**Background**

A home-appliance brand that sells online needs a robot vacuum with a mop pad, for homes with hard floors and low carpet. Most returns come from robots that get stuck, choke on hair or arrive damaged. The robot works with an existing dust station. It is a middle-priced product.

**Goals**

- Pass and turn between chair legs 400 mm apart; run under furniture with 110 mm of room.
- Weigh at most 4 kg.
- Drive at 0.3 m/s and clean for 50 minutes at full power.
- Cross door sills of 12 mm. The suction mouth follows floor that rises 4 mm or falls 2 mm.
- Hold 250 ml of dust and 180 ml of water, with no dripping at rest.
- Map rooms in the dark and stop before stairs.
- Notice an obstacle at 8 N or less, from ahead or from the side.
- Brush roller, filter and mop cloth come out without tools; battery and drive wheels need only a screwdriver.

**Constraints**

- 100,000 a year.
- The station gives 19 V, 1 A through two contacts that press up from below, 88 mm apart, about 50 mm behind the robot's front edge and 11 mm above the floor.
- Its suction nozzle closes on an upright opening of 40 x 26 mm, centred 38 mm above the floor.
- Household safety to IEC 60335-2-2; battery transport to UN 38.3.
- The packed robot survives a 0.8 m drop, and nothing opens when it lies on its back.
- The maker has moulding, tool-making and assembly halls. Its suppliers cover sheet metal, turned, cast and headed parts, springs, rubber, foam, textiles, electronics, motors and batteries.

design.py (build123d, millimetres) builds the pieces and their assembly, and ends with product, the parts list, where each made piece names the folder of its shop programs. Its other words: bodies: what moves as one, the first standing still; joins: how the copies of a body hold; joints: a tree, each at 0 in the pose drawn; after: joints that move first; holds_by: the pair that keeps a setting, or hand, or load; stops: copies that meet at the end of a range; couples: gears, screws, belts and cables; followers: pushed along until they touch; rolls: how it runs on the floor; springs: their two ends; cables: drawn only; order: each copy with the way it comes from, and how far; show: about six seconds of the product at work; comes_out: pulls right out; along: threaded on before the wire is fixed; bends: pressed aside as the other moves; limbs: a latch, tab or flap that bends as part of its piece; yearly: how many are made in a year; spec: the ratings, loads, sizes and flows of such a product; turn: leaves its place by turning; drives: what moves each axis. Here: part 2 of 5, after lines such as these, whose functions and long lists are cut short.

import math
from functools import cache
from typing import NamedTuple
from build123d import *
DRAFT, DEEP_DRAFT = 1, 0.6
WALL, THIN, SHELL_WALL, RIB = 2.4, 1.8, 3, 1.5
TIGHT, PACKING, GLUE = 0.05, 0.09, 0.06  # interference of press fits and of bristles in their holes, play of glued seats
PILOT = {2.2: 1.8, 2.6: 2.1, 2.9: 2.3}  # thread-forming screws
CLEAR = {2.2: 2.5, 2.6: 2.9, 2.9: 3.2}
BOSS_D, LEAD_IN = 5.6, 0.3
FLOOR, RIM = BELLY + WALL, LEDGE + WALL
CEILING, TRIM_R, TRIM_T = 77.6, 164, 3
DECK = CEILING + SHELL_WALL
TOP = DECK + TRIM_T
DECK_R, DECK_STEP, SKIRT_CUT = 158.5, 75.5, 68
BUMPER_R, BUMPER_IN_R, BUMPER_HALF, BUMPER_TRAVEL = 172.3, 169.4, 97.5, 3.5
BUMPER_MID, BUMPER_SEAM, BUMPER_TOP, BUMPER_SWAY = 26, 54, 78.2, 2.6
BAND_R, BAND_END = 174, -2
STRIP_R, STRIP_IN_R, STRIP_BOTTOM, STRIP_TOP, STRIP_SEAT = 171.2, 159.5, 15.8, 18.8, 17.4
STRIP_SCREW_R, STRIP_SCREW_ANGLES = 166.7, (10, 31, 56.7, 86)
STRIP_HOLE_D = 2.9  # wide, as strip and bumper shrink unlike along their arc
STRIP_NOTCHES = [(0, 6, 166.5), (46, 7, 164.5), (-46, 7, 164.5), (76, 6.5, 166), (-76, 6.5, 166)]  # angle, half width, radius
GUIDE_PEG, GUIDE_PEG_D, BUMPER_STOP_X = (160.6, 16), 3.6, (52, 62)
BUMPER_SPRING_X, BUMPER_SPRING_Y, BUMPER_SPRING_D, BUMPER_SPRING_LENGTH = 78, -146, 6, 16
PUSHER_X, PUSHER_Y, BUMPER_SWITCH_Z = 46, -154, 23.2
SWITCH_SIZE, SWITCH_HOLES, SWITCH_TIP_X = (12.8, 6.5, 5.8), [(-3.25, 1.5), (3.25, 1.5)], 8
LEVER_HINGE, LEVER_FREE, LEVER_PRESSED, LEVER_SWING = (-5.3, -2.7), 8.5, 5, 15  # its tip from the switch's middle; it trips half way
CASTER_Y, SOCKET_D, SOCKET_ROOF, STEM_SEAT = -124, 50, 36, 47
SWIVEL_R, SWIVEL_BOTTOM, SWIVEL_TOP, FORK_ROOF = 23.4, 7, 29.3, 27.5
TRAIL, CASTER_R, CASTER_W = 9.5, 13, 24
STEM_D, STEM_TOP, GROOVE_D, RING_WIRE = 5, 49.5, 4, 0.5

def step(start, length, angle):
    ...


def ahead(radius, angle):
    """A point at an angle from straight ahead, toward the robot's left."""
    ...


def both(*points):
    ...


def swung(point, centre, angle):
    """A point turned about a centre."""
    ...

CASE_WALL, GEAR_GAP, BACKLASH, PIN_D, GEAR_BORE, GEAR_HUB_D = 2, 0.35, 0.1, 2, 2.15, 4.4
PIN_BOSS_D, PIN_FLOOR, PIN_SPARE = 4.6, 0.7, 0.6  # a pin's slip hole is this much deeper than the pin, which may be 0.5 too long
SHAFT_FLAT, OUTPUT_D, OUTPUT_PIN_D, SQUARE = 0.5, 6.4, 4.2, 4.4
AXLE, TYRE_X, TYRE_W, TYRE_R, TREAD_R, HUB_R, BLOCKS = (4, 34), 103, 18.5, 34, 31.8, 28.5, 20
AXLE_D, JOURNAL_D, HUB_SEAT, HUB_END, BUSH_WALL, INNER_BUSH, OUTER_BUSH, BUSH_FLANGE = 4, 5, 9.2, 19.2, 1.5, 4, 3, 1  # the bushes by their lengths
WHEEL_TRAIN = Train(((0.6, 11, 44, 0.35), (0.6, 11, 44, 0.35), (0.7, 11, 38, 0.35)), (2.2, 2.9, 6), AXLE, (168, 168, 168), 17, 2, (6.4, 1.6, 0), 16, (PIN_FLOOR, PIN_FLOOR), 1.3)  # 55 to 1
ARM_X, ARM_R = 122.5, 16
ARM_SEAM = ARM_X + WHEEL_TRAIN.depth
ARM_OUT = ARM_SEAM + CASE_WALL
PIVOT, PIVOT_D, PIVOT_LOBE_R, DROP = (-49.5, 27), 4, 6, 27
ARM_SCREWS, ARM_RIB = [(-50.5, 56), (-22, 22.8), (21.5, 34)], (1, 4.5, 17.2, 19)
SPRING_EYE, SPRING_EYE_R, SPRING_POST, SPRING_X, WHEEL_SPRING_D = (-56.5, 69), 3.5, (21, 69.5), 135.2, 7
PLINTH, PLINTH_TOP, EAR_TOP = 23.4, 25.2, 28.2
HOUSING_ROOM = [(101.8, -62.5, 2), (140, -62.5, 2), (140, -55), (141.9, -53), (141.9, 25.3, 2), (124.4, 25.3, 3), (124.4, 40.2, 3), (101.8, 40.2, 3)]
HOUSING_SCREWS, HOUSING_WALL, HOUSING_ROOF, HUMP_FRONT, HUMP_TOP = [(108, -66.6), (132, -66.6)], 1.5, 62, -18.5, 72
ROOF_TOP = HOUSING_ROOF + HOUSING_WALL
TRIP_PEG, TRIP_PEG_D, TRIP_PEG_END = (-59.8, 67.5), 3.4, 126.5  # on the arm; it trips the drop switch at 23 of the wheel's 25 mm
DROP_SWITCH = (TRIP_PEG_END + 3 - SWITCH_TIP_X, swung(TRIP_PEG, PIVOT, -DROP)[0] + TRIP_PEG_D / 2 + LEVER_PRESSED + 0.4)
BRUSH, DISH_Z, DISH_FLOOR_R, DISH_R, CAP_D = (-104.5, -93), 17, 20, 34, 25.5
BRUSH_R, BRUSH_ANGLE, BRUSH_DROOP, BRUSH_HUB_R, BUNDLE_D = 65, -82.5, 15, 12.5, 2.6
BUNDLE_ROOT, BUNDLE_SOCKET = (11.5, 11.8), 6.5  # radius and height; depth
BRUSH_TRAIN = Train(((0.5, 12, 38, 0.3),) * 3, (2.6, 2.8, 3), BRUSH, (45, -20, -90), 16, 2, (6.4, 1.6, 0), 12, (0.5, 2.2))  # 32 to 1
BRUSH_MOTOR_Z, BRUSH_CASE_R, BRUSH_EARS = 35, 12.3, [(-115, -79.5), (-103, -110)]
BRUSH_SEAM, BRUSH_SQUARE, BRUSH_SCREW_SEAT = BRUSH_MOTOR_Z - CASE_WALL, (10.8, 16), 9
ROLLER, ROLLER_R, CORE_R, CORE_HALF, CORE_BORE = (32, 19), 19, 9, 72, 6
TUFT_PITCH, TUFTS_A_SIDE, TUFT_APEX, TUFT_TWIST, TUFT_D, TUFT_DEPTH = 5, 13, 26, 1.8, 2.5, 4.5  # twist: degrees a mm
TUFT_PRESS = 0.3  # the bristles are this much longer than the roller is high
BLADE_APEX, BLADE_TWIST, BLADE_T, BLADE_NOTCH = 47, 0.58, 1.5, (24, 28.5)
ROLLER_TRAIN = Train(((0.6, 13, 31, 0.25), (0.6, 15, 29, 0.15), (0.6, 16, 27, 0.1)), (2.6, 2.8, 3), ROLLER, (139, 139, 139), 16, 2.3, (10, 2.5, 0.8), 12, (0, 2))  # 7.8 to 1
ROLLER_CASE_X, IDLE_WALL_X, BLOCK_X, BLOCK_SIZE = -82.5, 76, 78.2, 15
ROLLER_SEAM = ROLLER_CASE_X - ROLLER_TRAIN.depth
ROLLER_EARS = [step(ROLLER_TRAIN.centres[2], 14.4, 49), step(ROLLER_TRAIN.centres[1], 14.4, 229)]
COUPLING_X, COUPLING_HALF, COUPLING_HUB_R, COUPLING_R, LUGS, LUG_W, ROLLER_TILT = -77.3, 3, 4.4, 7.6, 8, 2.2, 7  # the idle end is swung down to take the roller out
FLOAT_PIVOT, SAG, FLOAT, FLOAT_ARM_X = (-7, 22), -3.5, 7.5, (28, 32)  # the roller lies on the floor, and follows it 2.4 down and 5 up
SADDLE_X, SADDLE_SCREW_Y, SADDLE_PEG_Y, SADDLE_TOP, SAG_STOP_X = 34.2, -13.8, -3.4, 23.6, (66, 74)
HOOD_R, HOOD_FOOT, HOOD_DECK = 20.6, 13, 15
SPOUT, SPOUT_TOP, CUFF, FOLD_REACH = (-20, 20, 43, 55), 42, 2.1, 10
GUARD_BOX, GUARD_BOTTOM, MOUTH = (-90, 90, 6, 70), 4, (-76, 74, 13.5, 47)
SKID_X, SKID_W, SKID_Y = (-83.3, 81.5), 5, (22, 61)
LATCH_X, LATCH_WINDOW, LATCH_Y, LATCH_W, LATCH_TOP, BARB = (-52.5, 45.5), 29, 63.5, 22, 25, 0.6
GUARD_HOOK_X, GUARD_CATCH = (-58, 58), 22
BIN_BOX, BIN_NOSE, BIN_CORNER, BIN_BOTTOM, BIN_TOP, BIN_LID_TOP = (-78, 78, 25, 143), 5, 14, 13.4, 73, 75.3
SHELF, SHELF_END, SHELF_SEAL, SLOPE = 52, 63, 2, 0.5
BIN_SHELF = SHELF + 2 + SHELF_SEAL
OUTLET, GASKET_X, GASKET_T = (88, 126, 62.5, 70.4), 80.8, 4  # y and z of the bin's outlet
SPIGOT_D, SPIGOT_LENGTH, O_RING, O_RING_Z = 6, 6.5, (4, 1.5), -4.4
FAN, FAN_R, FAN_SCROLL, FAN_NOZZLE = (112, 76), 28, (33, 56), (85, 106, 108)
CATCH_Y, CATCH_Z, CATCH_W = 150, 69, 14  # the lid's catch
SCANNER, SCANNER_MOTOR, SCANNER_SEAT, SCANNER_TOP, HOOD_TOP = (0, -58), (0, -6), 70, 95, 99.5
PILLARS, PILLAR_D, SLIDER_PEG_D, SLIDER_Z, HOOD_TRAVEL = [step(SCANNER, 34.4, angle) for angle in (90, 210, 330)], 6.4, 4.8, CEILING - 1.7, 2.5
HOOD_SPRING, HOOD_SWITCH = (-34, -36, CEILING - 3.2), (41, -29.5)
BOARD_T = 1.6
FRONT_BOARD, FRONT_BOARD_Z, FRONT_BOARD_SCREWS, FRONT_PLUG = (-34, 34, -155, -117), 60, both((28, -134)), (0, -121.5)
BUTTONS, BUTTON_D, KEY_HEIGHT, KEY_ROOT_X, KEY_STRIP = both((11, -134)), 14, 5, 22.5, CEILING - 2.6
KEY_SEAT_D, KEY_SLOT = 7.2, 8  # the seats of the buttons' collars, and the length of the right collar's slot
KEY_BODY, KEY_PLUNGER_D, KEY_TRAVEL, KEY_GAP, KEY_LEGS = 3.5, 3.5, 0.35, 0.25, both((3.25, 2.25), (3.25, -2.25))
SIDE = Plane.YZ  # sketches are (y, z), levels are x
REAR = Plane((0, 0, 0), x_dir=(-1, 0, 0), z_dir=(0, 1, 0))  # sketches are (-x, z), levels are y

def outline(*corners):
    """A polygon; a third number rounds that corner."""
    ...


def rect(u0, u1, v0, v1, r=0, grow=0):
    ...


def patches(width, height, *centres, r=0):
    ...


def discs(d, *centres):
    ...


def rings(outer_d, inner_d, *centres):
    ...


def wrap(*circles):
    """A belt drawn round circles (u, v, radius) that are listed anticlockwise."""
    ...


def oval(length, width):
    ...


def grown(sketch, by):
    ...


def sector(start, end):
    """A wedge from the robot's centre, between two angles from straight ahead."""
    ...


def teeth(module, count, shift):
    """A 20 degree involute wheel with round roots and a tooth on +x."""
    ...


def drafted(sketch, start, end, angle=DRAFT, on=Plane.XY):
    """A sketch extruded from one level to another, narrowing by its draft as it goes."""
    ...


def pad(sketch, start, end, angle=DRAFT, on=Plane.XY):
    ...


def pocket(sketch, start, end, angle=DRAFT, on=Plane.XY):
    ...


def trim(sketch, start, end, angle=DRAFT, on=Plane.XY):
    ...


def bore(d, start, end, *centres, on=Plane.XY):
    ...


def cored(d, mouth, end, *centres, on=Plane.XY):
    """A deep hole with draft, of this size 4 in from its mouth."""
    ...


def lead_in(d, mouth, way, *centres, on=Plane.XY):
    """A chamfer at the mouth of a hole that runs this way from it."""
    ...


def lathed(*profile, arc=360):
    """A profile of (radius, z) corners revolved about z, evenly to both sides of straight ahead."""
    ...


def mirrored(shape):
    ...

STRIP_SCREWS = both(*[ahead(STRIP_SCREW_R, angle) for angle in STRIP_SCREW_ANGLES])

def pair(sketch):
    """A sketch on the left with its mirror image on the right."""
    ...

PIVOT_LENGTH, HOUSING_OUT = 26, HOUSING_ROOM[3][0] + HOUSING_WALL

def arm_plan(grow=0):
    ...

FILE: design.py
def make_hood_slider():
    """Under the deck; it carries the hood, which a low rail pushes back onto a switch."""
    x, y, z = HOOD_SPRING
    tip_x, face_y, top = HOOD_SWITCH[0] - SWITCH_TIP_X, HOOD_SWITCH[1] - LEVER_FREE - 0.2, CEILING - 0.1
    disc = discs(74, SCANNER) & rect(-50, 50, PILLARS[1][1] - 1, 0)
    noses = [(x - 4, x + 6, y), (tip_x - 4, tip_x + 4, face_y)]  # for the spring and for the switch's lever
    with BuildPart() as slider:
        pad(disc + discs(7, *PILLARS) + [rect(x0, x1, face - 12, face) for x0, x1, face in noses] - discs(61, SCANNER), SLIDER_Z, top, 0)
        pad(Sketch() + [rect(x0, x1, face - 1.8, face) for x0, x1, face in noses], SLIDER_Z, SLIDER_Z - 3, 0)
        pad(rect(x - 0.9, x + 0.9, y - 1, y + 12), z + 2.2, z - 2.2, DEEP_DRAFT)  # the spring rides on this
        pad(discs(SLIDER_PEG_D, *PILLARS), top, DECK + 0.1, DEEP_DRAFT)
        pocket(discs(CLEAR[2.6], *PILLARS), SLIDER_Z, DECK + 1, -DEEP_DRAFT)
    return slider.part


def make_buttons():
    """Power and return keys, each on a thin arm from its own collar."""
    (x, y), (boss_x, _) = BUTTONS[0], FRONT_BOARD_SCREWS[0]
    bar = rect(-boss_x, boss_x, y - 12, y - 9.5) + pair(rect(boss_x - 2, boss_x + 1, y - 12, y))
    with BuildPart() as buttons:
        pad(pair(rect(x + 5, boss_x, y - 2.5, y + 2.5)) + discs(BUTTON_D + 2, *BUTTONS), KEY_STRIP, KEY_STRIP + 1, 0)
        pad(discs(10.4, *FRONT_BOARD_SCREWS) + bar, KEY_STRIP, CEILING, 0)
        pad(discs(BUTTON_D, *BUTTONS), KEY_STRIP + 1, TOP + 0.3)
        pocket(discs(BUTTON_D - 3, *BUTTONS), KEY_STRIP, TOP - 1.2)
        pad(discs(3.2, *BUTTONS), TOP - 1, FRONT_BOARD_Z + BOARD_T + KEY_HEIGHT + KEY_GAP)
        bore(KEY_SEAT_D + GLUE, KEY_STRIP - 1, DECK, FRONT_BOARD_SCREWS[0])  # locates the keys
        pocket(Pos(*FRONT_BOARD_SCREWS[1]) * oval(KEY_SLOT, KEY_SEAT_D + GLUE), KEY_STRIP - 1, DECK, 0)  # keeps them in line, and takes up the scatter of the seats' distance
    return buttons.part


# ---------------------------------------------------------------- bumper


def bumper_arc(outer_r, inner_r):
    return rings(2 * outer_r, 2 * inner_r) & sector(-BUMPER_HALF, BUMPER_HALF)


def make_bumper():
    band = bumper_arc(BUMPER_R, BUMPER_IN_R)
    pusher = rect(PUSHER_X - 1.2, PUSHER_X + 1.2, -170, PUSHER_Y) + rect(PUSHER_X - 4, PUSHER_X + BUMPER_SWAY, PUSHER_Y - THIN, PUSHER_Y)
    ribs = pair(rect(BUMPER_SPRING_X - 0.9, BUMPER_SPRING_X + 0.9, -160, BUMPER_SPRING_Y) + pusher) & discs(2 * BUMPER_IN_R + 2)
    with BuildPart() as bumper:
        pad(band, BUMPER_MID, BUMPER_SEAM, DEEP_DRAFT)
        pad(band, BUMPER_MID, STRIP_TOP, DEEP_DRAFT)
        pad(discs(5.4, *STRIP_SCREWS), BUMPER_MID, STRIP_TOP, DEEP_DRAFT)
        pad(Sketch() + [Rot(0, 0, side * angle) * rect(-1.8, 1.8, -STRIP_SCREW_R, -BUMPER_IN_R - 1) for angle in STRIP_SCREW_ANGLES for side in (1, -1)], BUMPER_MID, STRIP_TOP, DEEP_DRAFT)
        pad(rings(2 * BUMPER_IN_R + 2.8, 2 * BUMPER_IN_R + 0.7) & sector(1 - BUMPER_HALF, BUMPER_HALF - 1), BUMPER_SEAM, BUMPER_SEAM + 2, 0)
        for reach in (3, -3):  # spring seats and switch pushers
            pad(ribs, BUMPER_MID, BUMPER_MID + reach, 0)
        pad(rect(-3, 3, -BUMPER_IN_R - 1, -BUMPER_IN_R + 5), BUMPER_MID, BUMPER_MID + 2, 0)
        pad(discs(3.6, *both((BUMPER_SPRING_X, BUMPER_MID))), BUMPER_SPRING_Y - 1, BUMPER_SPRING_Y + 4, 3, REAR)
        cored(PILOT[2.2], STRIP_TOP, BUMPER_MID + 1, *STRIP_SCREWS)
    return bumper.part


def make_bumper_window():
    """The bumper's upper band, clear to infrared, with the lip that rides on the top shell."""
    outer, inner, lip = BUMPER_R - 0.3, BUMPER_IN_R + 0.4, DECK_STEP + 0.3
    lap = BUMPER_IN_R + 1.45
    crescent = (discs(2 * BAND_R, (0, BAND_R - BUMPER_R)) - discs(2 * outer - 1.6)) & rect(-200, 200, -200, BAND_END)
    with BuildPart() as window:
        add(lathed((lap, BUMPER_SEAM), (outer, BUMPER_SEAM), (outer - 0.3, BUMPER_TOP, 3), (DECK_R + BUMPER_TRAVEL + 0.3, BUMPER_TOP), (DECK_R + BUMPER_TRAVEL + 0.3, lip),
                   (inner - 0.25, lip, 1), (inner, BUMPER_SEAM + 2.1), (lap, BUMPER_SEAM + 2.1), arc=220))
        trim(sector(-BUMPER_HALF + 0.1, BUMPER_HALF - 0.1), BUMPER_SEAM, DECK, DEEP_DRAFT)
        pad(crescent, BUMPER_SEAM, BUMPER_SEAM + 16, DEEP_DRAFT)
    return window.part


def make_bumper_strip():
    notches = [outline(ahead(150, at - half - 4), ahead(r, at - half), ahead(r + 1, at), ahead(r, at + half), ahead(150, at + half + 4)) & discs(2 * r) for at, half, r in STRIP_NOTCHES]
    with BuildPart() as strip:
        add(lathed((STRIP_IN_R, STRIP_TOP), (STRIP_IN_R, STRIP_BOTTOM + 0.8), (STRIP_IN_R + 0.8, STRIP_BOTTOM), (STRIP_R, STRIP_BOTTOM, 1.2), (STRIP_R, STRIP_TOP), arc=2 * BUMPER_HALF))
        pocket(Sketch() + notches, 0, RIM, 0)
        pocket(pair(outline(ahead(STRIP_R - 4, BUMPER_HALF + 0.3), ahead(STRIP_R + 1, BUMPER_HALF - 1.1), ahead(STRIP_R + 1, BUMPER_HALF + 0.3))), 0, RIM, 0)
        pad(discs(GUIDE_PEG_D, *both(GUIDE_PEG)), STRIP_TOP - 0.5, RIM, 0)
        bore(4.8, 0, STRIP_SEAT, *STRIP_SCREWS)
        bore(STRIP_HOLE_D, 0, RIM, *STRIP_SCREWS)
    return strip.part


# ---------------------------------------------------------------- caster, about its own swivel axis


def fork_plan(grow=0):
    return rect(-CASTER_W / 2 - 0.5 - grow, CASTER_W / 2 + 0.5 + grow, -30, 40) & discs(56 + 2 * grow, (0, TRAIL + 13))


def make_caster_body():
    bowl = lambda inset: lathed((0, SWIVEL_BOTTOM + inset), (SWIVEL_R - 0.3 - inset, SWIVEL_BOTTOM + inset, 15 - inset), (SWIVEL_R - inset, SWIVEL_TOP + inset), (0, SWIVEL_TOP + inset))
    axle = (TRAIL, CASTER_R)
    with BuildPart() as room:
        add(bowl(THIN))
        pocket(fork_plan(THIN + 0.3), 0, SWIVEL_TOP + 2, DEEP_DRAFT)
        pocket(rect(-30, 30, TRAIL - 2.2, TRAIL + 2.2), 0, CASTER_R + 3)
    with BuildPart() as body:
        add(bowl(0))
        pad(pair(rect(CASTER_W / 2, CASTER_W / 2 + 4, TRAIL - 6, TRAIL + 6, 1)), CASTER_R + 7, CASTER_R - 3.5)  # the axle's bosses
        add(room.part, mode=Mode.SUBTRACT)
        pocket(fork_plan(0.3), 0, FORK_ROOF, DEEP_DRAFT)
        pad(discs(STEM_D + 4.6), SWIVEL_TOP - 0.5, SOCKET_ROOF - 0.05)
        bore(STEM_D - TIGHT, FORK_ROOF - 1, SOCKET_ROOF)
        pocket(pair(rect(0, 15, TRAIL - 1.1, TRAIL + 1.1)), 0, CASTER_R, 0)
        bore(3 - TIGHT, -30, 30, axle, on=SIDE)
    return body.part


def make_caster_roller():
    half = CASTER_W / 2
    with BuildPart() as roller:
        with BuildSketch(Plane.XZ):
            with BuildLine():
                ThreePointArc((CASTER_R - 1.6, -half), (CASTER_R, 0), (CASTER_R - 1.6, half))
                Polyline((CASTER_R - 1.6, half), (0, half), (0, -half), (CASTER_R - 1.6, -half))
            make_face()
        revolve(axis=Axis.Z)
        for side in (1, -1):
            pocket(rings(2 * CASTER_R - 6.6, 6.6), side * half, side * 1, DEEP_DRAFT)
            pocket(discs(3.15), 0, side * half, -DEEP_DRAFT)
    return roller.part


STEM_GROOVE = (STEM_SEAT + 0.1, STEM_SEAT + 0.85)


def stem_profile(grooved=True):
    r, (low, high) = STEM_D / 2, STEM_GROOVE
    groove = [(r, low), (GROOVE_D / 2, low), (GROOVE_D / 2, high), (r, high)] if grooved else []
    return [(0, FORK_ROOF - 1.3), (r + 1.2, FORK_ROOF - 1.3), (r + 1.5, FORK_ROOF - 1), (r + 1.5, FORK_ROOF), (r, FORK_ROOF), *groove, (r, STEM_TOP - 0.4), (r - 0.4, STEM_TOP), (0, STEM_TOP)]


def make_caster_stem():
    with BuildPart() as stem:
        add(lathed(*stem_profile()))
    return stem.part


# ---------------------------------------------------------------- gears, with z = 0 at their motor's face


def pinion_teeth(train, stage):
    module, count, _, shift = train.stages[stage]
    return teeth(module, count, shift)


def wheel_teeth(train, stage):
    module, _, count, shift = train.stages[stage]
    return teeth(module, count, -shift)


def gear_angles(train, turn):
    """How far each shaft is turned, so that a tooth meets a gap at every mesh."""
    angles = [turn]
    for (_, pinion, wheel, _), heading in zip(train.stages[::-1], train.headings):
        angles.insert(0, heading + 180 - (angles[0] - heading - 180 / wheel) * wheel / pinion)
    return angles


def shaft_flat(train):
    return rect(train.shaft_d / 2 - SHAFT_FLAT, 3, -3, 3)


def motor_pinion(train):
    with BuildPart() as pinion:
        pad(pinion_teeth(train, 0), CASE_WALL + 0.15, train.level(1) - 0.15, 0)
        pocket(discs(train.shaft_d - TIGHT) - shaft_flat(train), 0, train.depth, 0)
        lead_in(train.shaft_d - TIGHT, CASE_WALL + 0.15, 1)
    return pinion.part


def pin_mouths(train):
    """Where each gear pin leaves the motor's wall and enters the far one: a boss fills the room that its gear leaves free."""
    return [(CASE_WALL + train.first_boss, train.level(2) + 0.6), (train.level(1) - 0.3, train.depth)]


def cluster(train, stage):
    """The wheel of one stage with the pinion of the next, on a hub that reaches from seat to seat."""
    start, end = train.level(stage), train.level(stage) + train.faces[stage]
    near, far = pin_mouths(train)[stage]
    with BuildPart() as gear:
        pad(wheel_teeth(train, stage), start, end, 0)
        pad(pinion_teeth(train, stage + 1), end, train.level(stage + 2) - 0.25, 0)
        if near < start:
            pad(discs(GEAR_HUB_D), start, near + 0.1, DEEP_DRAFT)
        else:
            pocket(discs(PIN_BOSS_D + 2 * GEAR_GAP), start, near + 0.1)
        if not stage:
            pad(discs(GEAR_HUB_D), train.level(2) - 0.25, far - 0.1, DEEP_DRAFT)
        for mouth in (0, train.depth):
            pocket(discs(GEAR_BORE), end, mouth, -DEEP_DRAFT)
    return gear.part


def output_wheel(train):
    """The last wheel of a train, with a collar on each of its faces."""
    start, end = train.level(2), train.depth - GEAR_GAP
    pad(wheel_teeth(train, 2), start, end, 0)
    pad(discs(OUTPUT_D + 2), end, train.depth - 0.1, 0)
    pad(discs(OUTPUT_D + 2), start, start - 0.2, 0)


def pin_seats(train, face, way, on, far, tight):
    """The gear pins' holes in the motor's wall or in the far one; the motor's face lies at the level `face`, and its shaft points this way."""
    at, outward = lambda z: face + way * z, 1 if far else -1
    wall = train.depth if far else CASE_WALL
    for centre, start, mouths in zip(train.centres[1:3], train.pin_starts, pin_mouths(train)):
        mouth, floor = mouths[far], start + far * train.pin + (0 if tight else outward * PIN_SPARE)
        if mouth != wall:
            pad(discs(PIN_BOSS_D, centre), at(wall), at(mouth), DEEP_DRAFT, on)
        if floor + PIN_FLOOR > train.depth + THIN:
            pad(discs(PIN_BOSS_D, centre), at(wall + 1), at(floor + PIN_FLOOR), DRAFT, on)
        d = PIN_D - 0.03 if tight else PIN_D + 0.04
        bore(d, at(mouth), at(floor), centre, on=on)
        lead_in(d, at(mouth), way * outward, centre, on=on)


def motor_seat(train, screw_d, start, end, on):
    bore(train.boss[0] + 0.15, start, end, train.centres[0], on=on)
    bore(screw_d + 0.3, start, end, *train.motor_holes, on=on)


# ---------------------------------------------------------------- drive wheels


def make_wheel_pinion():
    return motor_pinion(WHEEL_TRAIN)


def make_wheel_first_gear():
    return cluster(WHEEL_TRAIN, 0)


def make_wheel_second_gear():
    return cluster(WHEEL_TRAIN, 1)


def make_wheel_output_gear():
    with BuildPart() as gear:
        output_wheel(WHEEL_TRAIN)
        for start, depth in ((WHEEL_TRAIN.level(2), 1.8), (WHEEL_TRAIN.depth - GEAR_GAP, -1.8)):
            pocket(rings(21, 9), start, start + depth, 0)
        bore(JOURNAL_D - 0.08, 0, WHEEL_TRAIN.depth)
        lead_in(JOURNAL_D - 0.08, WHEEL_TRAIN.level(2) - 0.2, 1)
    return gear.part


def arm_outline():
    return arm_plan() + wrap((*ARM_SCREWS[2], 2.8), (AXLE[0] + 12, AXLE[1], 4)) + rect(*ARM_RIB)


@cache
def make_left_arm_case():
    inside, bush_d, shoulder = ARM_X + CASE_WALL, JOURNAL_D + 2 * BUSH_WALL, ARM_X + INNER_BUSH - BUSH_FLANGE
    lever = wrap((*SPRING_EYE, SPRING_EYE_R), (PIVOT[0] + 0.5, 55, 5.5)) - arm_plan(-1)
    with BuildPart() as case:
        pad(arm_outline(), ARM_SEAM, ARM_X, DEEP_DRAFT, SIDE)
        pad(lever, ARM_SEAM, 2 * SPRING_X - ARM_SEAM, DRAFT, SIDE)  # for the spring
        pad(discs(TRIP_PEG_D, TRIP_PEG), ARM_SEAM, TRIP_PEG_END, DEEP_DRAFT, SIDE)
        pocket(arm_plan(-1.6) - discs(2 * PIVOT_LOBE_R - 2.6, PIVOT) - discs(5, *ARM_SCREWS[:2]), ARM_SEAM, inside, DEEP_DRAFT, SIDE)
        pad(discs(bush_d + 3.4, AXLE), inside, shoulder, DRAFT, SIDE)
        bore(bush_d - TIGHT, ARM_X, ARM_SEAM, AXLE, on=SIDE)
        lead_in(bush_d - TIGHT, shoulder, -1, AXLE, on=SIDE)
        pocket(discs(PIVOT_D + 0.15, PIVOT), ARM_X, ARM_SEAM, -DEEP_DRAFT, SIDE)
        cored(2.4, ARM_SEAM, ARM_X, SPRING_EYE, on=SIDE)
        cored(PILOT[2.2], ARM_SEAM, ARM_X, *ARM_SCREWS, on=SIDE)
        pin_seats(WHEEL_TRAIN, ARM_X, 1, SIDE, far=False, tight=True)
        motor_seat(WHEEL_TRAIN, 3, ARM_X, inside, SIDE)
    return case.part


@cache
def make_left_arm_lid():
    bush_d = AXLE_D + 2 * BUSH_WALL
    with BuildPart() as lid:
        pad(arm_outline(), ARM_SEAM, ARM_OUT, DRAFT, SIDE)
        pad(discs(bush_d + 3.4, AXLE), ARM_OUT, ARM_SEAM + OUTER_BUSH + 1, DRAFT, SIDE)
        bore(bush_d - TIGHT, ARM_SEAM, ARM_SEAM + OUTER_BUSH, AXLE, on=SIDE)
        lead_in(bush_d - TIGHT, ARM_SEAM, 1, AXLE, on=SIDE)
        bore(AXLE_D + 1, ARM_SEAM, ARM_OUT + 4, AXLE, on=SIDE)  # the press backs the axle here while the wheel goes on
        bore(PIVOT_D + 0.2, ARM_SEAM, ARM_OUT, PIVOT, on=SIDE)
        bore(CLEAR[2.2], ARM_SEAM, ARM_OUT, *ARM_SCREWS, on=SIDE)
        pin_seats(WHEEL_TRAIN, ARM_X, 1, SIDE, far=True, tight=False)
    return lid.part


def make_right_arm_case():
    return mirrored(make_left_arm_case())


def make_right_arm_lid():
    return mirrored(make_left_arm_lid())


def hub_crown():
    return [(HUB_R - 0.3, 0), (HUB_R, TYRE_W / 2), (HUB_R - 0.3, TYRE_W)]


def make_wheel_hub():
    """z = 0 is the inboard face."""
    web, boss_r, rim_r = 2.2, 4.6, HUB_R - 2.4
    with BuildPart() as hub:
        add(lathed((0, 1.5), (boss_r - 0.4, 1.5), (boss_r - 0.3, 0), *hub_crown(), (rim_r + 0.2, TYRE_W), (rim_r, web), (boss_r + 0.6, web), (boss_r, web + 1.6), (boss_r - 0.2, HUB_END), (0, HUB_END)))
        pad(Sketch() + [Rot(0, 0, 60 * k) * rect(boss_r - 0.6, rim_r + 1, -0.75, 0.75) for k in range(6)], web - 0.5, TYRE_W - 3, DEEP_DRAFT)  # spokes
        bore(AXLE_D - 0.06, HUB_SEAT, HUB_END)
        lead_in(AXLE_D - 0.06, HUB_END, -1)
        pocket(discs(AXLE_D + 0.05), HUB_SEAT, 0, -DEEP_DRAFT)
    return hub.part


def make_tyre():
    pitch = 360 / BLOCKS
    block = lambda at: outline(*[step((0, 0), r, at + side * half) for r, half, side in ((TREAD_R - 1, 5.6, -1), (TYRE_R + 1, 4.4, -1), (TYRE_R + 1, 4.4, 1), (TREAD_R - 1, 5.6, 1))])
    row = lambda first: (discs(2 * TREAD_R) + [block(first + k * pitch) for k in range(BLOCKS)]) & discs(2 * TYRE_R)
    with BuildPart() as tyre:
        pad(row(0), TYRE_W / 2, 0)
        pad(row(pitch / 2), TYRE_W / 2, TYRE_W)
        add(lathed((0, 0), *hub_crown(), (0, TYRE_W)), mode=Mode.SUBTRACT)
    return tyre.part


AXLE_COLLAR = (ARM_X - TYRE_X + INNER_BUSH + 0.1, ARM_X - TYRE_X + WHEEL_TRAIN.level(2) - 0.2)
GEAR_SEAT_END = ARM_SEAM - TYRE_X - 0.1


def axle_profile():
    """The wheel's seat, the inner journal, a collar, the gear's seat and the outer journal: the wheel's knurl is thinner than the bush that it passes.."""
    r, journal, collar, end = AXLE_D / 2, JOURNAL_D / 2, OUTPUT_D / 2, GEAR_SEAT_END + OUTER_BUSH
    return [(0, HUB_SEAT), (r - 0.4, HUB_SEAT), (r, HUB_SEAT + 0.4), (r, HUB_END), (journal - 0.2, HUB_END), (journal, HUB_END + 0.2), (journal, AXLE_COLLAR[0]), (collar, AXLE_COLLAR[0]),
            (collar, AXLE_COLLAR[1]), (journal, AXLE_COLLAR[1]), (journal, GEAR_SEAT_END), (r, GEAR_SEAT_END), (r, end - 0.4), (r - 0.4, end), (0, end)]


def make_wheel_axle():
    with BuildPart() as axle:
        add(lathed(*axle_profile()))
    return axle.part


def housing_notches():
    """For the motor, and for the cover's rib and its outer screw."""
    front = rect(TYRE_X - 8, HOUSING_OUT + 5, -75, -60.5) + rect(ARM_OUT - 1, HOUSING_OUT + 5, -75, -53.8)
    return drafted(rect(TYRE_X - 8, TYRE_X + 1, -61, -10.5), RIM, HOUSING_ROOF - 3) + drafted(front, RIM, PLINTH_TOP)


@cache
def make_left_wheel_housing():
    """It carries the spring and the drop switch, and comes out with the cover and the arm as one module.."""
    room_plan, front, back = outline(*HOUSING_ROOM), HOUSING_ROOM[0][1], HOUSING_ROOM[-1][1]
    stop_y = AXLE[0] + 2.5
    stop_z = (arm_plan() & rect(stop_y, stop_y + 1, 0, DECK)).bounding_box().max.Y
    hump = lambda t: outline((-80, 0), (-80, HUMP_TOP + t), (back + 0.3 + t, HUMP_TOP + t, 36 + t), (back + 0.3 + t, 0))
    low = lambda t: rect(0, 200, -100, 100) - rect(0, ARM_X + t, HUMP_FRONT - t, 100)
    slot = rect(SPRING_X - 4.4, SPRING_X + 3.9, front + 0.6, stop_y - 0.6, 1) + rect(TRIP_PEG_END - 0.5, SPRING_X, front + 0.6, TRIP_PEG[0] + TRIP_PEG_D / 2 + 0.5, 1)

    def form(t):
        with BuildPart() as body:
            pad(grown(room_plan, t) if t else room_plan, RIM, HUMP_TOP + 3, DEEP_DRAFT)
            trim(hump(t), 90, 160, 0, SIDE)
            pocket(low(t), HUMP_TOP + 4, HOUSING_ROOF + t)
        return body.part

    with BuildPart() as housing:
        add(form(HOUSING_WALL))
        pad(wrap(*[(x, y, 2.7) for x, y in HOUSING_SCREWS]) + rect(HOUSING_SCREWS[0][0] - 2.7, HOUSING_SCREWS[1][0] + 2.7, HOUSING_SCREWS[0][1], front), PLINTH_TOP, EAR_TOP, 0)
        pad(rect(TYRE_X + 3, ARM_X - 2, back, back + 3.5), RIM, PLINTH, 0)  # this toe bears the robot's weight, under a ledge of the chassis
        add(form(0), mode=Mode.SUBTRACT)
        pad(rect(ARM_X + 2, HOUSING_OUT - 1, stop_y, stop_y + 1.6), HOUSING_ROOF + 0.5, stop_z, DEEP_DRAFT)  # the arm's upper stop
        pad(rect(SPRING_X - 1.2, SPRING_X + 1.2, SPRING_POST[0], SPRING_POST[0] + 5), ROOF_TOP - 0.5, SPRING_POST[1] + 3.5)
        pocket(rect(SPRING_X - 3, SPRING_X + 3, SPRING_POST[0] + 1.8, SPRING_POST[0] + 3.2), SPRING_POST[1] + 4, SPRING_POST[1] - 0.5, 0)  # for the spring's hook
        pad(discs(2, *[(DROP_SWITCH[0] + u, DROP_SWITCH[1] + v) for u, v in SWITCH_HOLES]), ROOF_TOP - 0.5, ROOF_TOP + 3, 0)
        pocket(slot, HOUSING_ROOF - 0.1, ROOF_TOP + 1, 0)
        add(housing_notches(), mode=Mode.SUBTRACT)
        bore(CLEAR[2.6], PLINTH_TOP, EAR_TOP, *HOUSING_SCREWS)
        bore(PIVOT_D + 0.1, ARM_OUT, HOUSING_OUT + 1, PIVOT, on=SIDE)
    return housing.part


def make_right_wheel_housing():
    return mirrored(make_left_wheel_housing())


# ---------------------------------------------------------------- side brush

BRUSH_FLOOR = BRUSH_MOTOR_Z - BRUSH_TRAIN.depth


def make_brush_pinion():
    return motor_pinion(BRUSH_TRAIN)


def make_brush_first_gear():
    return cluster(BRUSH_TRAIN, 0)


def make_brush_second_gear():
    return cluster(BRUSH_TRAIN, 1)


def make_brush_output_gear():
    tip, shoulder = (BRUSH_MOTOR_Z - z for z in BRUSH_SQUARE)
    with BuildPart() as gear:
        output_wheel(BRUSH_TRAIN)
        pad(discs(OUTPUT_PIN_D), BRUSH_TRAIN.level(2), 0.3, DEEP_DRAFT)
        pad(discs(OUTPUT_D + 0.2), BRUSH_TRAIN.depth - 0.1, shoulder, DEEP_DRAFT)
        pad(patches(SQUARE, SQUARE, r=0.4), shoulder, tip, DEEP_DRAFT)
        cored(PILOT[2.2], tip, BRUSH_TRAIN.level(2))
    return gear.part


def brush_case_plan(grow=0):
    return wrap(*[(*centre, BRUSH_CASE_R + grow) for centre in BRUSH_TRAIN.centres])


def brush_ears():
    return Sketch() + [wrap((*ear, 3.2), (*BRUSH, 6)) for ear in BRUSH_EARS]


def make_brush_gear_case():
    with BuildPart() as case:
        pad(brush_case_plan(), BRUSH_SEAM, BRUSH_FLOOR - THIN)
        pad(brush_ears(), BRUSH_SEAM, BRUSH_SEAM - 2, 0)
        pocket(brush_case_plan(-1.6), BRUSH_SEAM, BRUSH_FLOOR)
        pad(discs(10.6, BRUSH), BRUSH_FLOOR - 1, DISH_Z + 0.6)
        pocket(discs(OUTPUT_D + 0.45, BRUSH), BRUSH_FLOOR, DISH_Z, DEEP_DRAFT)
        pin_seats(BRUSH_TRAIN, BRUSH_MOTOR_Z, -1, Plane.XY, far=True, tight=True)
        bore(CLEAR[2.6], BRUSH_SEAM - 2, BRUSH_SEAM, *BRUSH_EARS)
    return case.part

def make_brush_gear_lid():
    with BuildPart() as lid:
        pad(brush_case_plan() + brush_ears(), BRUSH_SEAM, BRUSH_MOTOR_Z, 0)
        bore(OUTPUT_PIN_D + 0.1, BRUSH_SEAM, BRUSH_MOTOR_Z, BRUSH)
        pin_seats(BRUSH_TRAIN, BRUSH_MOTOR_Z, -1, Plane.XY, far=False, tight=False)
        motor_seat(BRUSH_TRAIN, 2, BRUSH_SEAM, BRUSH_MOTOR_Z, Plane.XY)
        bore(CLEAR[2.6], BRUSH_SEAM, BRUSH_MOTOR_Z, *BRUSH_EARS)
    return lid.part


BUNDLE_PLACES = [Rot(0, 0, 120 * k) * Pos(BUNDLE_ROOT[0], 0, BUNDLE_ROOT[1]) * Rot(0, 90 + BRUSH_DROOP, 0) for k in range(3)]
HUB_TOP = 14


def brush_hub_blank():
    dome = lambda inset: lathed((0, 6 + inset), (BRUSH_HUB_R - inset, 6 + inset, 7.6 - inset), (BRUSH_HUB_R + 0.1 - inset, HUB_TOP + inset), (0, HUB_TOP + inset))
    arms = lambda root, half: Sketch() + [Rot(0, 0, 120 * k) * rect(root, BUNDLE_ROOT[0] + BUNDLE_SOCKET, -half, half, 0.8) for k in range(3)]
    with BuildPart() as hub:
        add(dome(0))
        add(dome(THIN), mode=Mode.SUBTRACT)
        pad(discs(8.6), HUB_TOP, 7, -DRAFT)
        pad(arms(BUNDLE_ROOT[0] - 1.8, 2.2), HUB_TOP, 7.8)
        pad(arms(BUNDLE_ROOT[0] - 0.6, 3), HUB_TOP, HUB_TOP - 1.1)
        pad(arms(BUNDLE_ROOT[0] + BUNDLE_SOCKET - 2, 3.4), HUB_TOP, 8.6)  # a collar round each bundle
        pocket(patches(SQUARE + 0.1, SQUARE + 0.1, r=0.3), HUB_TOP, BRUSH_SQUARE[0], 0)
        bore(4.6, 0, BRUSH_SCREW_SEAT)
        bore(CLEAR[2.2], 0, HUB_TOP)
    return hub.part


def drilled(d):
    """A blind hole with the drill's point; z = 0 at its floor."""
    return lathed((0, -0.3 * d), (d / 2, 0), (d / 2, 10), (0, 10))


def make_brush_hub():
    """The square carries the torque; the screw, stiff in the thread that it has formed, only keeps the hub on."""
    with BuildPart() as hub:
        add(brush_hub_blank())
        with Locations(*BUNDLE_PLACES):
            add(drilled(BUNDLE_D), mode=Mode.SUBTRACT)
    return hub.part


def make_bristle_bundle():
    """Nylon strands that fan out of a ferrule along z; the floor bends their tips up by 3."""
    knee = (BUNDLE_ROOT[1] - 1.35) / math.sin(math.radians(BRUSH_DROOP))
    tips = BRUSH_R - BUNDLE_ROOT[0] - knee * math.cos(math.radians(BRUSH_DROOP))
    with BuildPart() as bundle:
        pad(discs(BUNDLE_D + PACKING), 0, BUNDLE_SOCKET + 1, 0)
        with BuildSketch(Plane.XY.offset(BUNDLE_SOCKET + 1)):
            Ellipse(1.2, 1.3)
        with BuildSketch(Plane.XY.offset(knee)):
            Ellipse(1.3, 4.2)
        loft()
        for k in range(-3, 4):
            with Locations(Pos(0.15 * (-1) ** k, 1.1 * k, knee - 0.5) * Rot(-2 * k, 3.5 - BRUSH_DROOP, 0)):
                Cone(0.5, 0.4, tips, align=(Align.CENTER, Align.CENTER, Align.MIN))
    return bundle.part


# ---------------------------------------------------------------- main roller, about its own z


def roller_angle(from_below):
    """An angle from straight down toward the front, as an angle about the roller's own z."""
    return -90 - from_below


TUFT_PLACES = [Pos(0, 0, TUFT_PITCH * k) * Rot(0, 0, roller_angle(TUFT_APEX + 120 * row - TUFT_TWIST * TUFT_PITCH * abs(k))) * Pos(CORE_R - TUFT_DEPTH, 0, 0) * Rot(0, 90, 0)
               for row in range(3) for k in range(-TUFTS_A_SIDE, TUFTS_A_SIDE + 1)]


def make_roller_core():
    with BuildPart() as core:
        pad(rings(2 * CORE_R, CORE_BORE), -CORE_HALF, CORE_HALF, 0)
        with Locations(*TUFT_PLACES):
            add(drilled(TUFT_D), mode=Mode.SUBTRACT)
    return core.part


def make_roller_blades():
    """Three notched V blades between two end rings, moulded on the core."""
    section = lambda z: Pos(0, 0, z) * Rot(0, 0, roller_angle(BLADE_APEX - BLADE_TWIST * abs(z))) * rect(CORE_R - 1, ROLLER_R, -BLADE_T / 2, BLADE_T / 2)
    with BuildPart() as blade:
        for side in (1, -1):
            loft([section(side * (CORE_HALF - 0.5) * k / 5) for k in range(6)])
        for side in (1, -1):
            pocket(rings(60, 2 * CORE_R + 5), side * BLADE_NOTCH[0], side * BLADE_NOTCH[1], 0)
    with BuildPart() as blades:
        with PolarLocations(0, 3):
            add(blade.part)
        for side in (1, -1):
            pad(discs(2 * CORE_R + 3), side * (CORE_HALF - 3), side * CORE_HALF, 0)
        Cylinder(CORE_R, 2 * CORE_HALF + 2, mode=Mode.SUBTRACT)
    return blades.part


def make_tuft():
    with BuildPart() as tuft:
        r, length = (TUFT_D + PACKING) / 2, ROLLER_R - CORE_R + TUFT_DEPTH + TUFT_PRESS - 0.1
        add(lathed((0, 0), (r, 0), (r, TUFT_DEPTH + 0.2), (1.9, length), (0, length)))
    return tuft.part


def roller_plug(end):
    """A spigot in the core and a ring that keeps hair off the bearing."""
    r = CORE_BORE / 2 - 0.03
    add(lathed((0, 0), (r - 1.3, 0), (r - 1.3, -2.8), (r - 0.3, -2.8), (r, -2.4), (r, 0), (11.8, 0), (11.8, 3), (10.4, 3), (10.4, THIN), *end))


def star(grow=0):
    return discs(2 * (COUPLING_HUB_R + grow)) + [Rot(0, 0, 360 * k / LUGS) * rect(0, COUPLING_R, -LUG_W / 2, LUG_W / 2, grow=grow) for k in range(LUGS)]


def make_roller_coupling():
    """Pressed on the output's square."""
    with BuildPart() as coupling:
        pad(star(), -0.6, 0.6, 0)
        for way in (1, -1):
            pad(star(), way * 0.6, way * COUPLING_HALF, ROLLER_TILT + 2)
            pocket(patches(SQUARE - TIGHT, SQUARE - TIGHT, r=0.4), 0, way * COUPLING_HALF, 0)
        pocket(patches(SQUARE + 0.55, SQUARE + 0.55, r=0.7), COUPLING_HALF, COUPLING_HALF - 0.5, 32)
    return coupling.part


def make_roller_drive_plug():
    crown = -COUPLING_X - CORE_HALF
    tip, rim_r = crown + COUPLING_HALF - 0.4, COUPLING_R + 1.7
    with BuildPart() as plug:
        roller_plug([(rim_r + 0.1, THIN), (rim_r, tip), (0, tip)])
        pocket(star(0.18), tip, crown - COUPLING_HALF - 1.1, DEEP_DRAFT)
        pocket(star(0.45), tip, tip - 0.4, 40)
    return plug.part


BEARING_X = BLOCK_X + 1


def make_roller_idle_plug():
    shoulder = BEARING_X - CORE_HALF
    with BuildPart() as plug:
        roller_plug([(3.4, THIN), (3.3, shoulder), (2.51, shoulder), (2.51, shoulder + 3), (2.45, shoulder + 5), (0, shoulder + 5)])
        pocket(discs(2.4), 0, shoulder + 3.5, DEEP_DRAFT)
    return plug.part


def make_bearing_block():
    """Holds the 685 bearing at the roller's idle end."""
    with BuildPart() as block:
        pad(patches(BLOCK_SIZE, BLOCK_SIZE, r=2), 0, 8.2, DEEP_DRAFT)
        pocket(discs(11.3), 0, 3, 0)
        bore(11 - TIGHT, 3, 6)
        bore(9, 6, 6.6)
    return block.part


def make_roller_pinion():
    return motor_pinion(ROLLER_TRAIN)


def make_roller_first_gear():
    return cluster(ROLLER_TRAIN, 0)


def make_roller_second_gear():
    return cluster(ROLLER_TRAIN, 1)


def make_roller_output_gear():
    shoulder, tip = (ROLLER_CASE_X - COUPLING_X + way * COUPLING_HALF for way in (1, -1))
    with BuildPart() as gear:
        output_wheel(ROLLER_TRAIN)
        pad(discs(OUTPUT_D + 0.2), ROLLER_TRAIN.level(2), shoulder, DEEP_DRAFT)
        pad(patches(SQUARE, SQUARE, r=0.4), shoulder, tip, 0)
        pad(discs(OUTPUT_PIN_D), ROLLER_TRAIN.depth - 0.1, ROLLER_TRAIN.depth + THIN, 0)
        cored(2.2, ROLLER_TRAIN.depth + THIN, tip + 1.5)
    return gear.part


def roller_case_plan(grow=0):
    return wrap((*ROLLER, 11 + grow), (*ROLLER_TRAIN.centres[0], 12.8 + grow))


def roller_case_outline():
    return roller_case_plan() + [wrap((*ear, 2.7), (*centre, 6)) for ear, centre in zip(ROLLER_EARS, ROLLER_TRAIN.centres[2:0:-1])]


def make_roller_gear_case():
    inside, land = ROLLER_CASE_X - CASE_WALL, ROLLER_CASE_X + ROLLER_TRAIN.boss[2]
    with BuildPart() as case:
        pad(roller_case_outline(), ROLLER_SEAM, ROLLER_CASE_X, DEEP_DRAFT, SIDE)
        pocket(roller_case_plan(-1.6), ROLLER_SEAM, inside, DEEP_DRAFT, SIDE)
        bore(OUTPUT_D + 0.25, ROLLER_CASE_X, inside, ROLLER, on=SIDE)
        cored(CLEAR[2.2], ROLLER_SEAM, ROLLER_CASE_X, *ROLLER_EARS, on=SIDE)
        pad(discs(22, ROLLER_TRAIN.centres[0]), ROLLER_CASE_X, land, DRAFT, SIDE)
        pin_seats(ROLLER_TRAIN, ROLLER_CASE_X, -1, SIDE, far=False, tight=True)
        motor_seat(ROLLER_TRAIN, 2.5, land, inside, SIDE)  # for a 385 motor
    return case.part


def make_roller_gear_lid():
    with BuildPart() as lid:
        pad(roller_case_outline(), ROLLER_SEAM, ROLLER_SEAM - THIN, DRAFT, SIDE)
        bore(OUTPUT_PIN_D + 0.2, ROLLER_SEAM, ROLLER_SEAM - THIN, ROLLER, on=SIDE)
        bore(CLEAR[2.2], ROLLER_SEAM, ROLLER_SEAM - THIN, *ROLLER_EARS, on=SIDE)
        pin_seats(ROLLER_TRAIN, ROLLER_CASE_X, -1, SIDE, far=True, tight=False)
    return lid.part


def hood_section(t):
    (y, z), r = ROLLER, HOOD_R + t
    return outline((y - r - 0.15, HOOD_FOOT), (y - r + 0.2, z + r, r - 0.5), (y + r - 0.2, z + r, r - 0.5), (y + r + 0.15, HOOD_FOOT))


HOOK_Y, DECK_END = GUARD_BOX[2] + 0.1, GUARD_BOX[3] + 0.3
SAG_STOP = swung((GUARD_BOX[3] + 3, FLOOR), FLOAT_PIVOT, -SAG)  # this edge comes down on the chassis' floor


def make_roller_housing():
    y, z = ROLLER
    end = BLOCK_X + 8.8
    block_room = rect(BLOCK_X - 0.1, end, y - BLOCK_SIZE / 2 - 0.25, y + BLOCK_SIZE / 2 + 0.25)
    arm = wrap((*FLOAT_PIVOT, 3.8), (FLOAT_PIVOT[0] + 1, 0, 5), (16, 0, 1), (16, FLOAT_PIVOT[1] + 6, 1))
    ear_y, ear_z = ROLLER_EARS[1]
    with BuildPart() as room:
        pad(hood_section(0), -90, 90, 0, SIDE)
        trim(rect(ROLLER_CASE_X + THIN, IDLE_WALL_X, 0, 70), HOOD_FOOT, DECK, DEEP_DRAFT)
        pocket(rect(-90, ROLLER_CASE_X + 5.5, ROLLER_EARS[0][0] - 2.2, ROLLER_EARS[0][0] + 2.2), DECK, ROLLER_EARS[0][1] - 2.4, 0)
        pad(rect(*SPOUT, r=3, grow=0.3), HOOD_FOOT, SPOUT_TOP + 1, DEEP_DRAFT)
        pad(block_room, HOOD_FOOT, z + BLOCK_SIZE / 2, DEEP_DRAFT)
        pad(rect(IDLE_WALL_X - 2, BLOCK_X + 1, y - 4, y + 4) + rect(ROLLER_CASE_X - 1, ROLLER_CASE_X + 3, y - 4, y + 4), HOOD_FOOT, z + 4)
    with BuildPart() as housing:
        pad(hood_section(THIN), -90, 90, 0, SIDE)
        trim(rect(ROLLER_CASE_X, IDLE_WALL_X + THIN, 0, 70), HOOD_FOOT, DECK, DEEP_DRAFT)
        pad(rect(ROLLER_CASE_X, GUARD_BOX[1], GUARD_BOX[2] - 2.8, DECK_END), HOOD_FOOT, HOOD_DECK, 0)
        pad(pair(rect(*SAG_STOP_X, DECK_END - 2.4, DECK_END)), HOOD_FOOT, SAG_STOP[1] + 2, DEEP_DRAFT)
        pad(pair(rect(SAG_STOP_X[0] + 0.5, SAG_STOP_X[1] - 0.5, DECK_END - 1, SAG_STOP[0])), SAG_STOP[1], SAG_STOP[1] + 2, 0)
        pad(rect(*SPOUT, r=3, grow=2.2), HOOD_FOOT, SPOUT_TOP, DEEP_DRAFT)
        pad(grown(block_room, THIN), HOOD_FOOT, z + BLOCK_SIZE / 2 + THIN, DEEP_DRAFT)
        pad(rect(ROLLER_CASE_X, ROLLER_CASE_X + 7, ear_y - 2.3, ear_y + 2.3) + rect(ROLLER_CASE_X, ROLLER_CASE_X + THIN, ear_y, 16), HOOD_FOOT, ear_z + 2.6, DEEP_DRAFT)
        add(drafted(arm, -50, 50, 0, SIDE) & drafted(pair(rect(*FLOAT_ARM_X, -20, 20)), HOOD_FOOT, DECK, DEEP_DRAFT))
        pad(patches(14, 4.6, *[(x, HOOK_Y + 0.3) for x in GUARD_HOOK_X]) & rect(-90, 90, GUARD_BOX[2] - 2.8, HOOK_Y - 0.2), HOOD_FOOT, GUARD_CATCH, DEEP_DRAFT)
        add(room.part, mode=Mode.SUBTRACT)
        pocket(Sketch() + [rect(x - 5.5, x + 5.5, HOOK_Y - 0.25, HOOK_Y + 2.8) for x in GUARD_HOOK_X], HOOD_FOOT, HOOD_DECK, 0)
        pocket(Sketch() + [rect(x - LATCH_W / 2 - 0.6, x + LATCH_W / 2 + 0.6, LATCH_Y - 2, LATCH_Y + 4.35) for x in LATCH_X], HOOD_FOOT, HOOD_DECK, 0)
        bore(3 - TIGHT, -50, 50, FLOAT_PIVOT, on=SIDE)
        bore(PILOT[2.2], ROLLER_CASE_X - 1, ROLLER_CASE_X + 8, *ROLLER_EARS, on=SIDE)
    return housing.part


def make_pivot_cap():
    """Closes a saddle of the roller housing's pivot."""
    with BuildPart() as cap:
        pad(rect(-1.8, 1.8, 0, SADDLE_PEG_Y + 2 - SADDLE_SCREW_Y, 0.5) + discs(BOSS_D + 0.4), 0, 2, 0)
        bore(1.95, 0, 2, (0, SADDLE_PEG_Y - SADDLE_SCREW_Y))
        bore(CLEAR[2.6], 0, 2)
    return cap.part


def guard_section(t, rear=0):
    y0, y1 = GUARD_BOX[2:]
    low = GUARD_BOTTOM + t
    with BuildSketch() as section:
        with BuildLine():
            Polyline((y1 + 1, low + 6.6), (y1 + 1, HOOD_FOOT + 1), (y0 - 1, HOOD_FOOT + 1), (y0 - 1, low + 2.6), (y0 + 3.5, low), (MOUTH[3] + 3, low))
            TangentArc((MOUTH[3] + 3, low), (y1 + 1, low + 6.6), tangent=(1, 0))
        make_face()
    return section.sketch


def latch_section(inset):
    """A latch is a U spring, between this outline and the same set in by its wall."""
    front, back, top, r = LATCH_Y - 1.2 + inset, LATCH_Y + 4.2 - inset, LATCH_TOP - inset, 2.35 - inset
    return outline((front, HOOD_FOOT), (front + 0.2, top, r), (back - 0.2, top, r), (back, HOOD_FOOT))


def latch_plan(x):
    return rect(x - LATCH_W / 2, x + LATCH_W / 2, LATCH_Y - 10, LATCH_Y + 10)


def guard_notch():
    """For the gear case."""
    return drafted(rect(-95, GUARD_BOX[0] + 3, ROLLER[0] - 12.5, ROLLER[0] + 12.5), HOOD_FOOT, GUARD_BOTTOM + THIN + 0.5)


def make_roller_guard():
    y = ROLLER[0]
    windows = Sketch() + [rect(x - LATCH_WINDOW / 2, x + LATCH_WINDOW / 2, LATCH_Y, 80) for x in LATCH_X]
    plan = rect(*GUARD_BOX, r=1) - windows
    barb = lambda root, way, z: outline((root - way * 0.4, z), (root + way * (BARB + 0.15), z), (root + way * (BARB + 0.15), z + 0.5), (root - way * 0.4, z + 3))
    with BuildPart() as room:
        pad(guard_section(THIN), -95, 95, 0, SIDE)
        trim(grown(rect(*GUARD_BOX) - windows, -1.5), HOOD_FOOT, 0)
        pocket(rect(-95, 95, y + HOOD_R + 0.2, y + HOOD_R + 1.8), 0, HOOD_FOOT + 1, DEEP_DRAFT)  # shuts the suction off from the latches
        pocket(rect(BLOCK_X + 2, BLOCK_X + 6, y - 0.8, y + 0.8) + rect(BLOCK_X + 3.2, BLOCK_X + 4.8, y - 5, y + 5), 0, ROLLER[1] - BLOCK_SIZE / 2 - 0.1)  # holds the bearing block
    with BuildPart() as guard:
        pad(guard_section(0), -95, 95, 0, SIDE)
        add(drafted(guard_section(-1.2), -95, 95, 0, SIDE) & drafted(Sketch() + [rect(x - SKID_W / 2, x + SKID_W / 2, *SKID_Y) for x in SKID_X], HOOD_FOOT, 0))
        trim(plan, HOOD_FOOT, 0)
        add(room.part, mode=Mode.SUBTRACT)
        pocket(rect(*MOUTH), 0, GUARD_BOTTOM + THIN + 0.5, 0)
        pocket(outline((MOUTH[2] - 3.5, GUARD_BOTTOM), (MOUTH[2] + 0.5, GUARD_BOTTOM + 0.7), (MOUTH[2] + 0.5, 0), (MOUTH[2] - 3.5, 0)), *MOUTH[:2], 0, SIDE)  # a bevel ahead of the mouth
        pocket(pair(rect(GUARD_BOX[1] - 8, GUARD_BOX[1] + 1, GUARD_BOX[3] - 1.2, GUARD_BOX[3] + 1)), 0, HOOD_FOOT - 1.5, 0)
        add(guard_notch(), mode=Mode.SUBTRACT)
        for x in LATCH_X:
            add(drafted(latch_section(0) - latch_section(1.2), x - 15, x + 15, 0, SIDE) & drafted(latch_plan(x), HOOD_FOOT, DECK, DEEP_DRAFT))
            pad(rect(x - LATCH_W / 2, x + LATCH_W / 2, LATCH_Y + 3, LATCH_Y + 4.2) + patches(3, 3.2, *[(x + side * (LATCH_W / 2 - 1.5), LATCH_Y + 4.6) for side in (1, -1)]), HOOD_FOOT, HOOD_FOOT - 3, 0)
            pad(discs(1.2, (x, LATCH_Y + 3.6)), HOOD_FOOT - 3, HOOD_FOOT - 3.6, 10)  # a pip for the fingertip
            pad(barb(LATCH_Y + 4.2, 1, HOOD_DECK + 0.05), x - 5, x + 5, 0, SIDE)
        for x in GUARD_HOOK_X:
            pad(rect(x - 5, x + 5, HOOK_Y - 0.1, HOOK_Y + 1.35), HOOD_FOOT, GUARD_CATCH + 3.2, DEEP_DRAFT)
            pad(barb(HOOK_Y - 0.1, -1, GUARD_CATCH + 0.05), x - 4, x + 4, 0, SIDE)
    return guard.part


LIP_SECTION = [(MOUTH[3] + 3, GUARD_BOTTOM), (MOUTH[3], GUARD_BOTTOM), (MOUTH[3] - 2.4, 0.6), (MOUTH[3] - 1.5, 0), (MOUTH[3] + 0.6, GUARD_BOTTOM - 1.1), (MOUTH[3] + 3, GUARD_BOTTOM - 1.1)]


def make_guard_lip():
    with BuildPart() as lip:
        pad(outline(*LIP_SECTION), *MOUTH[:2], 0, SIDE)
    return lip.part


FOLD = (SPOUT_TOP + SHELF) / 2


def bellows_form(cuff, crest, neck, half):
    """A cuff, one deep fold and a neck, each so far outside the spout's bore; the fold is twice `half` high."""
    with BuildPart() as body:
        for end, way, grow in ((SPOUT_TOP - CUFF, -1, cuff), (SHELF + 2, 1, neck)):
            pad(rect(*SPOUT, r=3, grow=crest), FOLD, FOLD + way * half, math.degrees(math.atan((crest - grow) / half)))
            pad(rect(*SPOUT, r=3, grow=grow), FOLD + way * half, end, 0)
    return body.part


def bellows_bore():
    return bellows_form(1.75, FOLD_REACH - 1.2, 0.3, SHELF - FOLD - 0.1)


def make_bellows():
    """Its cuff is stretched over the roller housing's spout and glued, its neck is glued in the bay's shelf."""
    with BuildPart() as bellows:
        add(bellows_form(2.85, FOLD_REACH, 1.4 - GLUE / 2, SHELF - FOLD))
        add(bellows_bore(), mode=Mode.SUBTRACT)
    return bellows.part


# ---------------------------------------------------------------- bin, tank and air path


def over_roller(level, end):
    """The side view of what a shelf at this level, with its slope from `end` on, leaves to the roller housing."""
    return outline((0, 0), (end + SLOPE * level, 0), (end, level), (0, level))


def bin_plan(grow=0):
    x0, x1, y0, y1 = BIN_BOX
    return outline((x0 - grow, y0 - grow, BIN_NOSE + grow), (x1 + grow, y0 - grow, BIN_NOSE + grow), (x1 + grow, y1 + grow, BIN_CORNER + grow), (x0 - grow, y1 + grow, BIN_CORNER + grow))


def duct_plan(grow=0, start=GASKET_X):
    """From the bin's outlet to the fan's eye."""
    bends = [(GASKET_X + 8, OUTLET[1] - 3), (GASKET_X - 20, OUTLET[1] - 3), (GASKET_X - 20, OUTLET[0] + 3)]
    return wrap((*FAN, 16 + grow), *[(*bend, 5 + grow) for bend in bends]) & rect(start, 200, 0, 200)


SOCKET_FLOOR = BIN_SHELF - SPIGOT_LENGTH - 0.3


def catch_window():
    return rect(-CATCH_W / 2, CATCH_W / 2, CATCH_Z - 4.5, CATCH_Z)
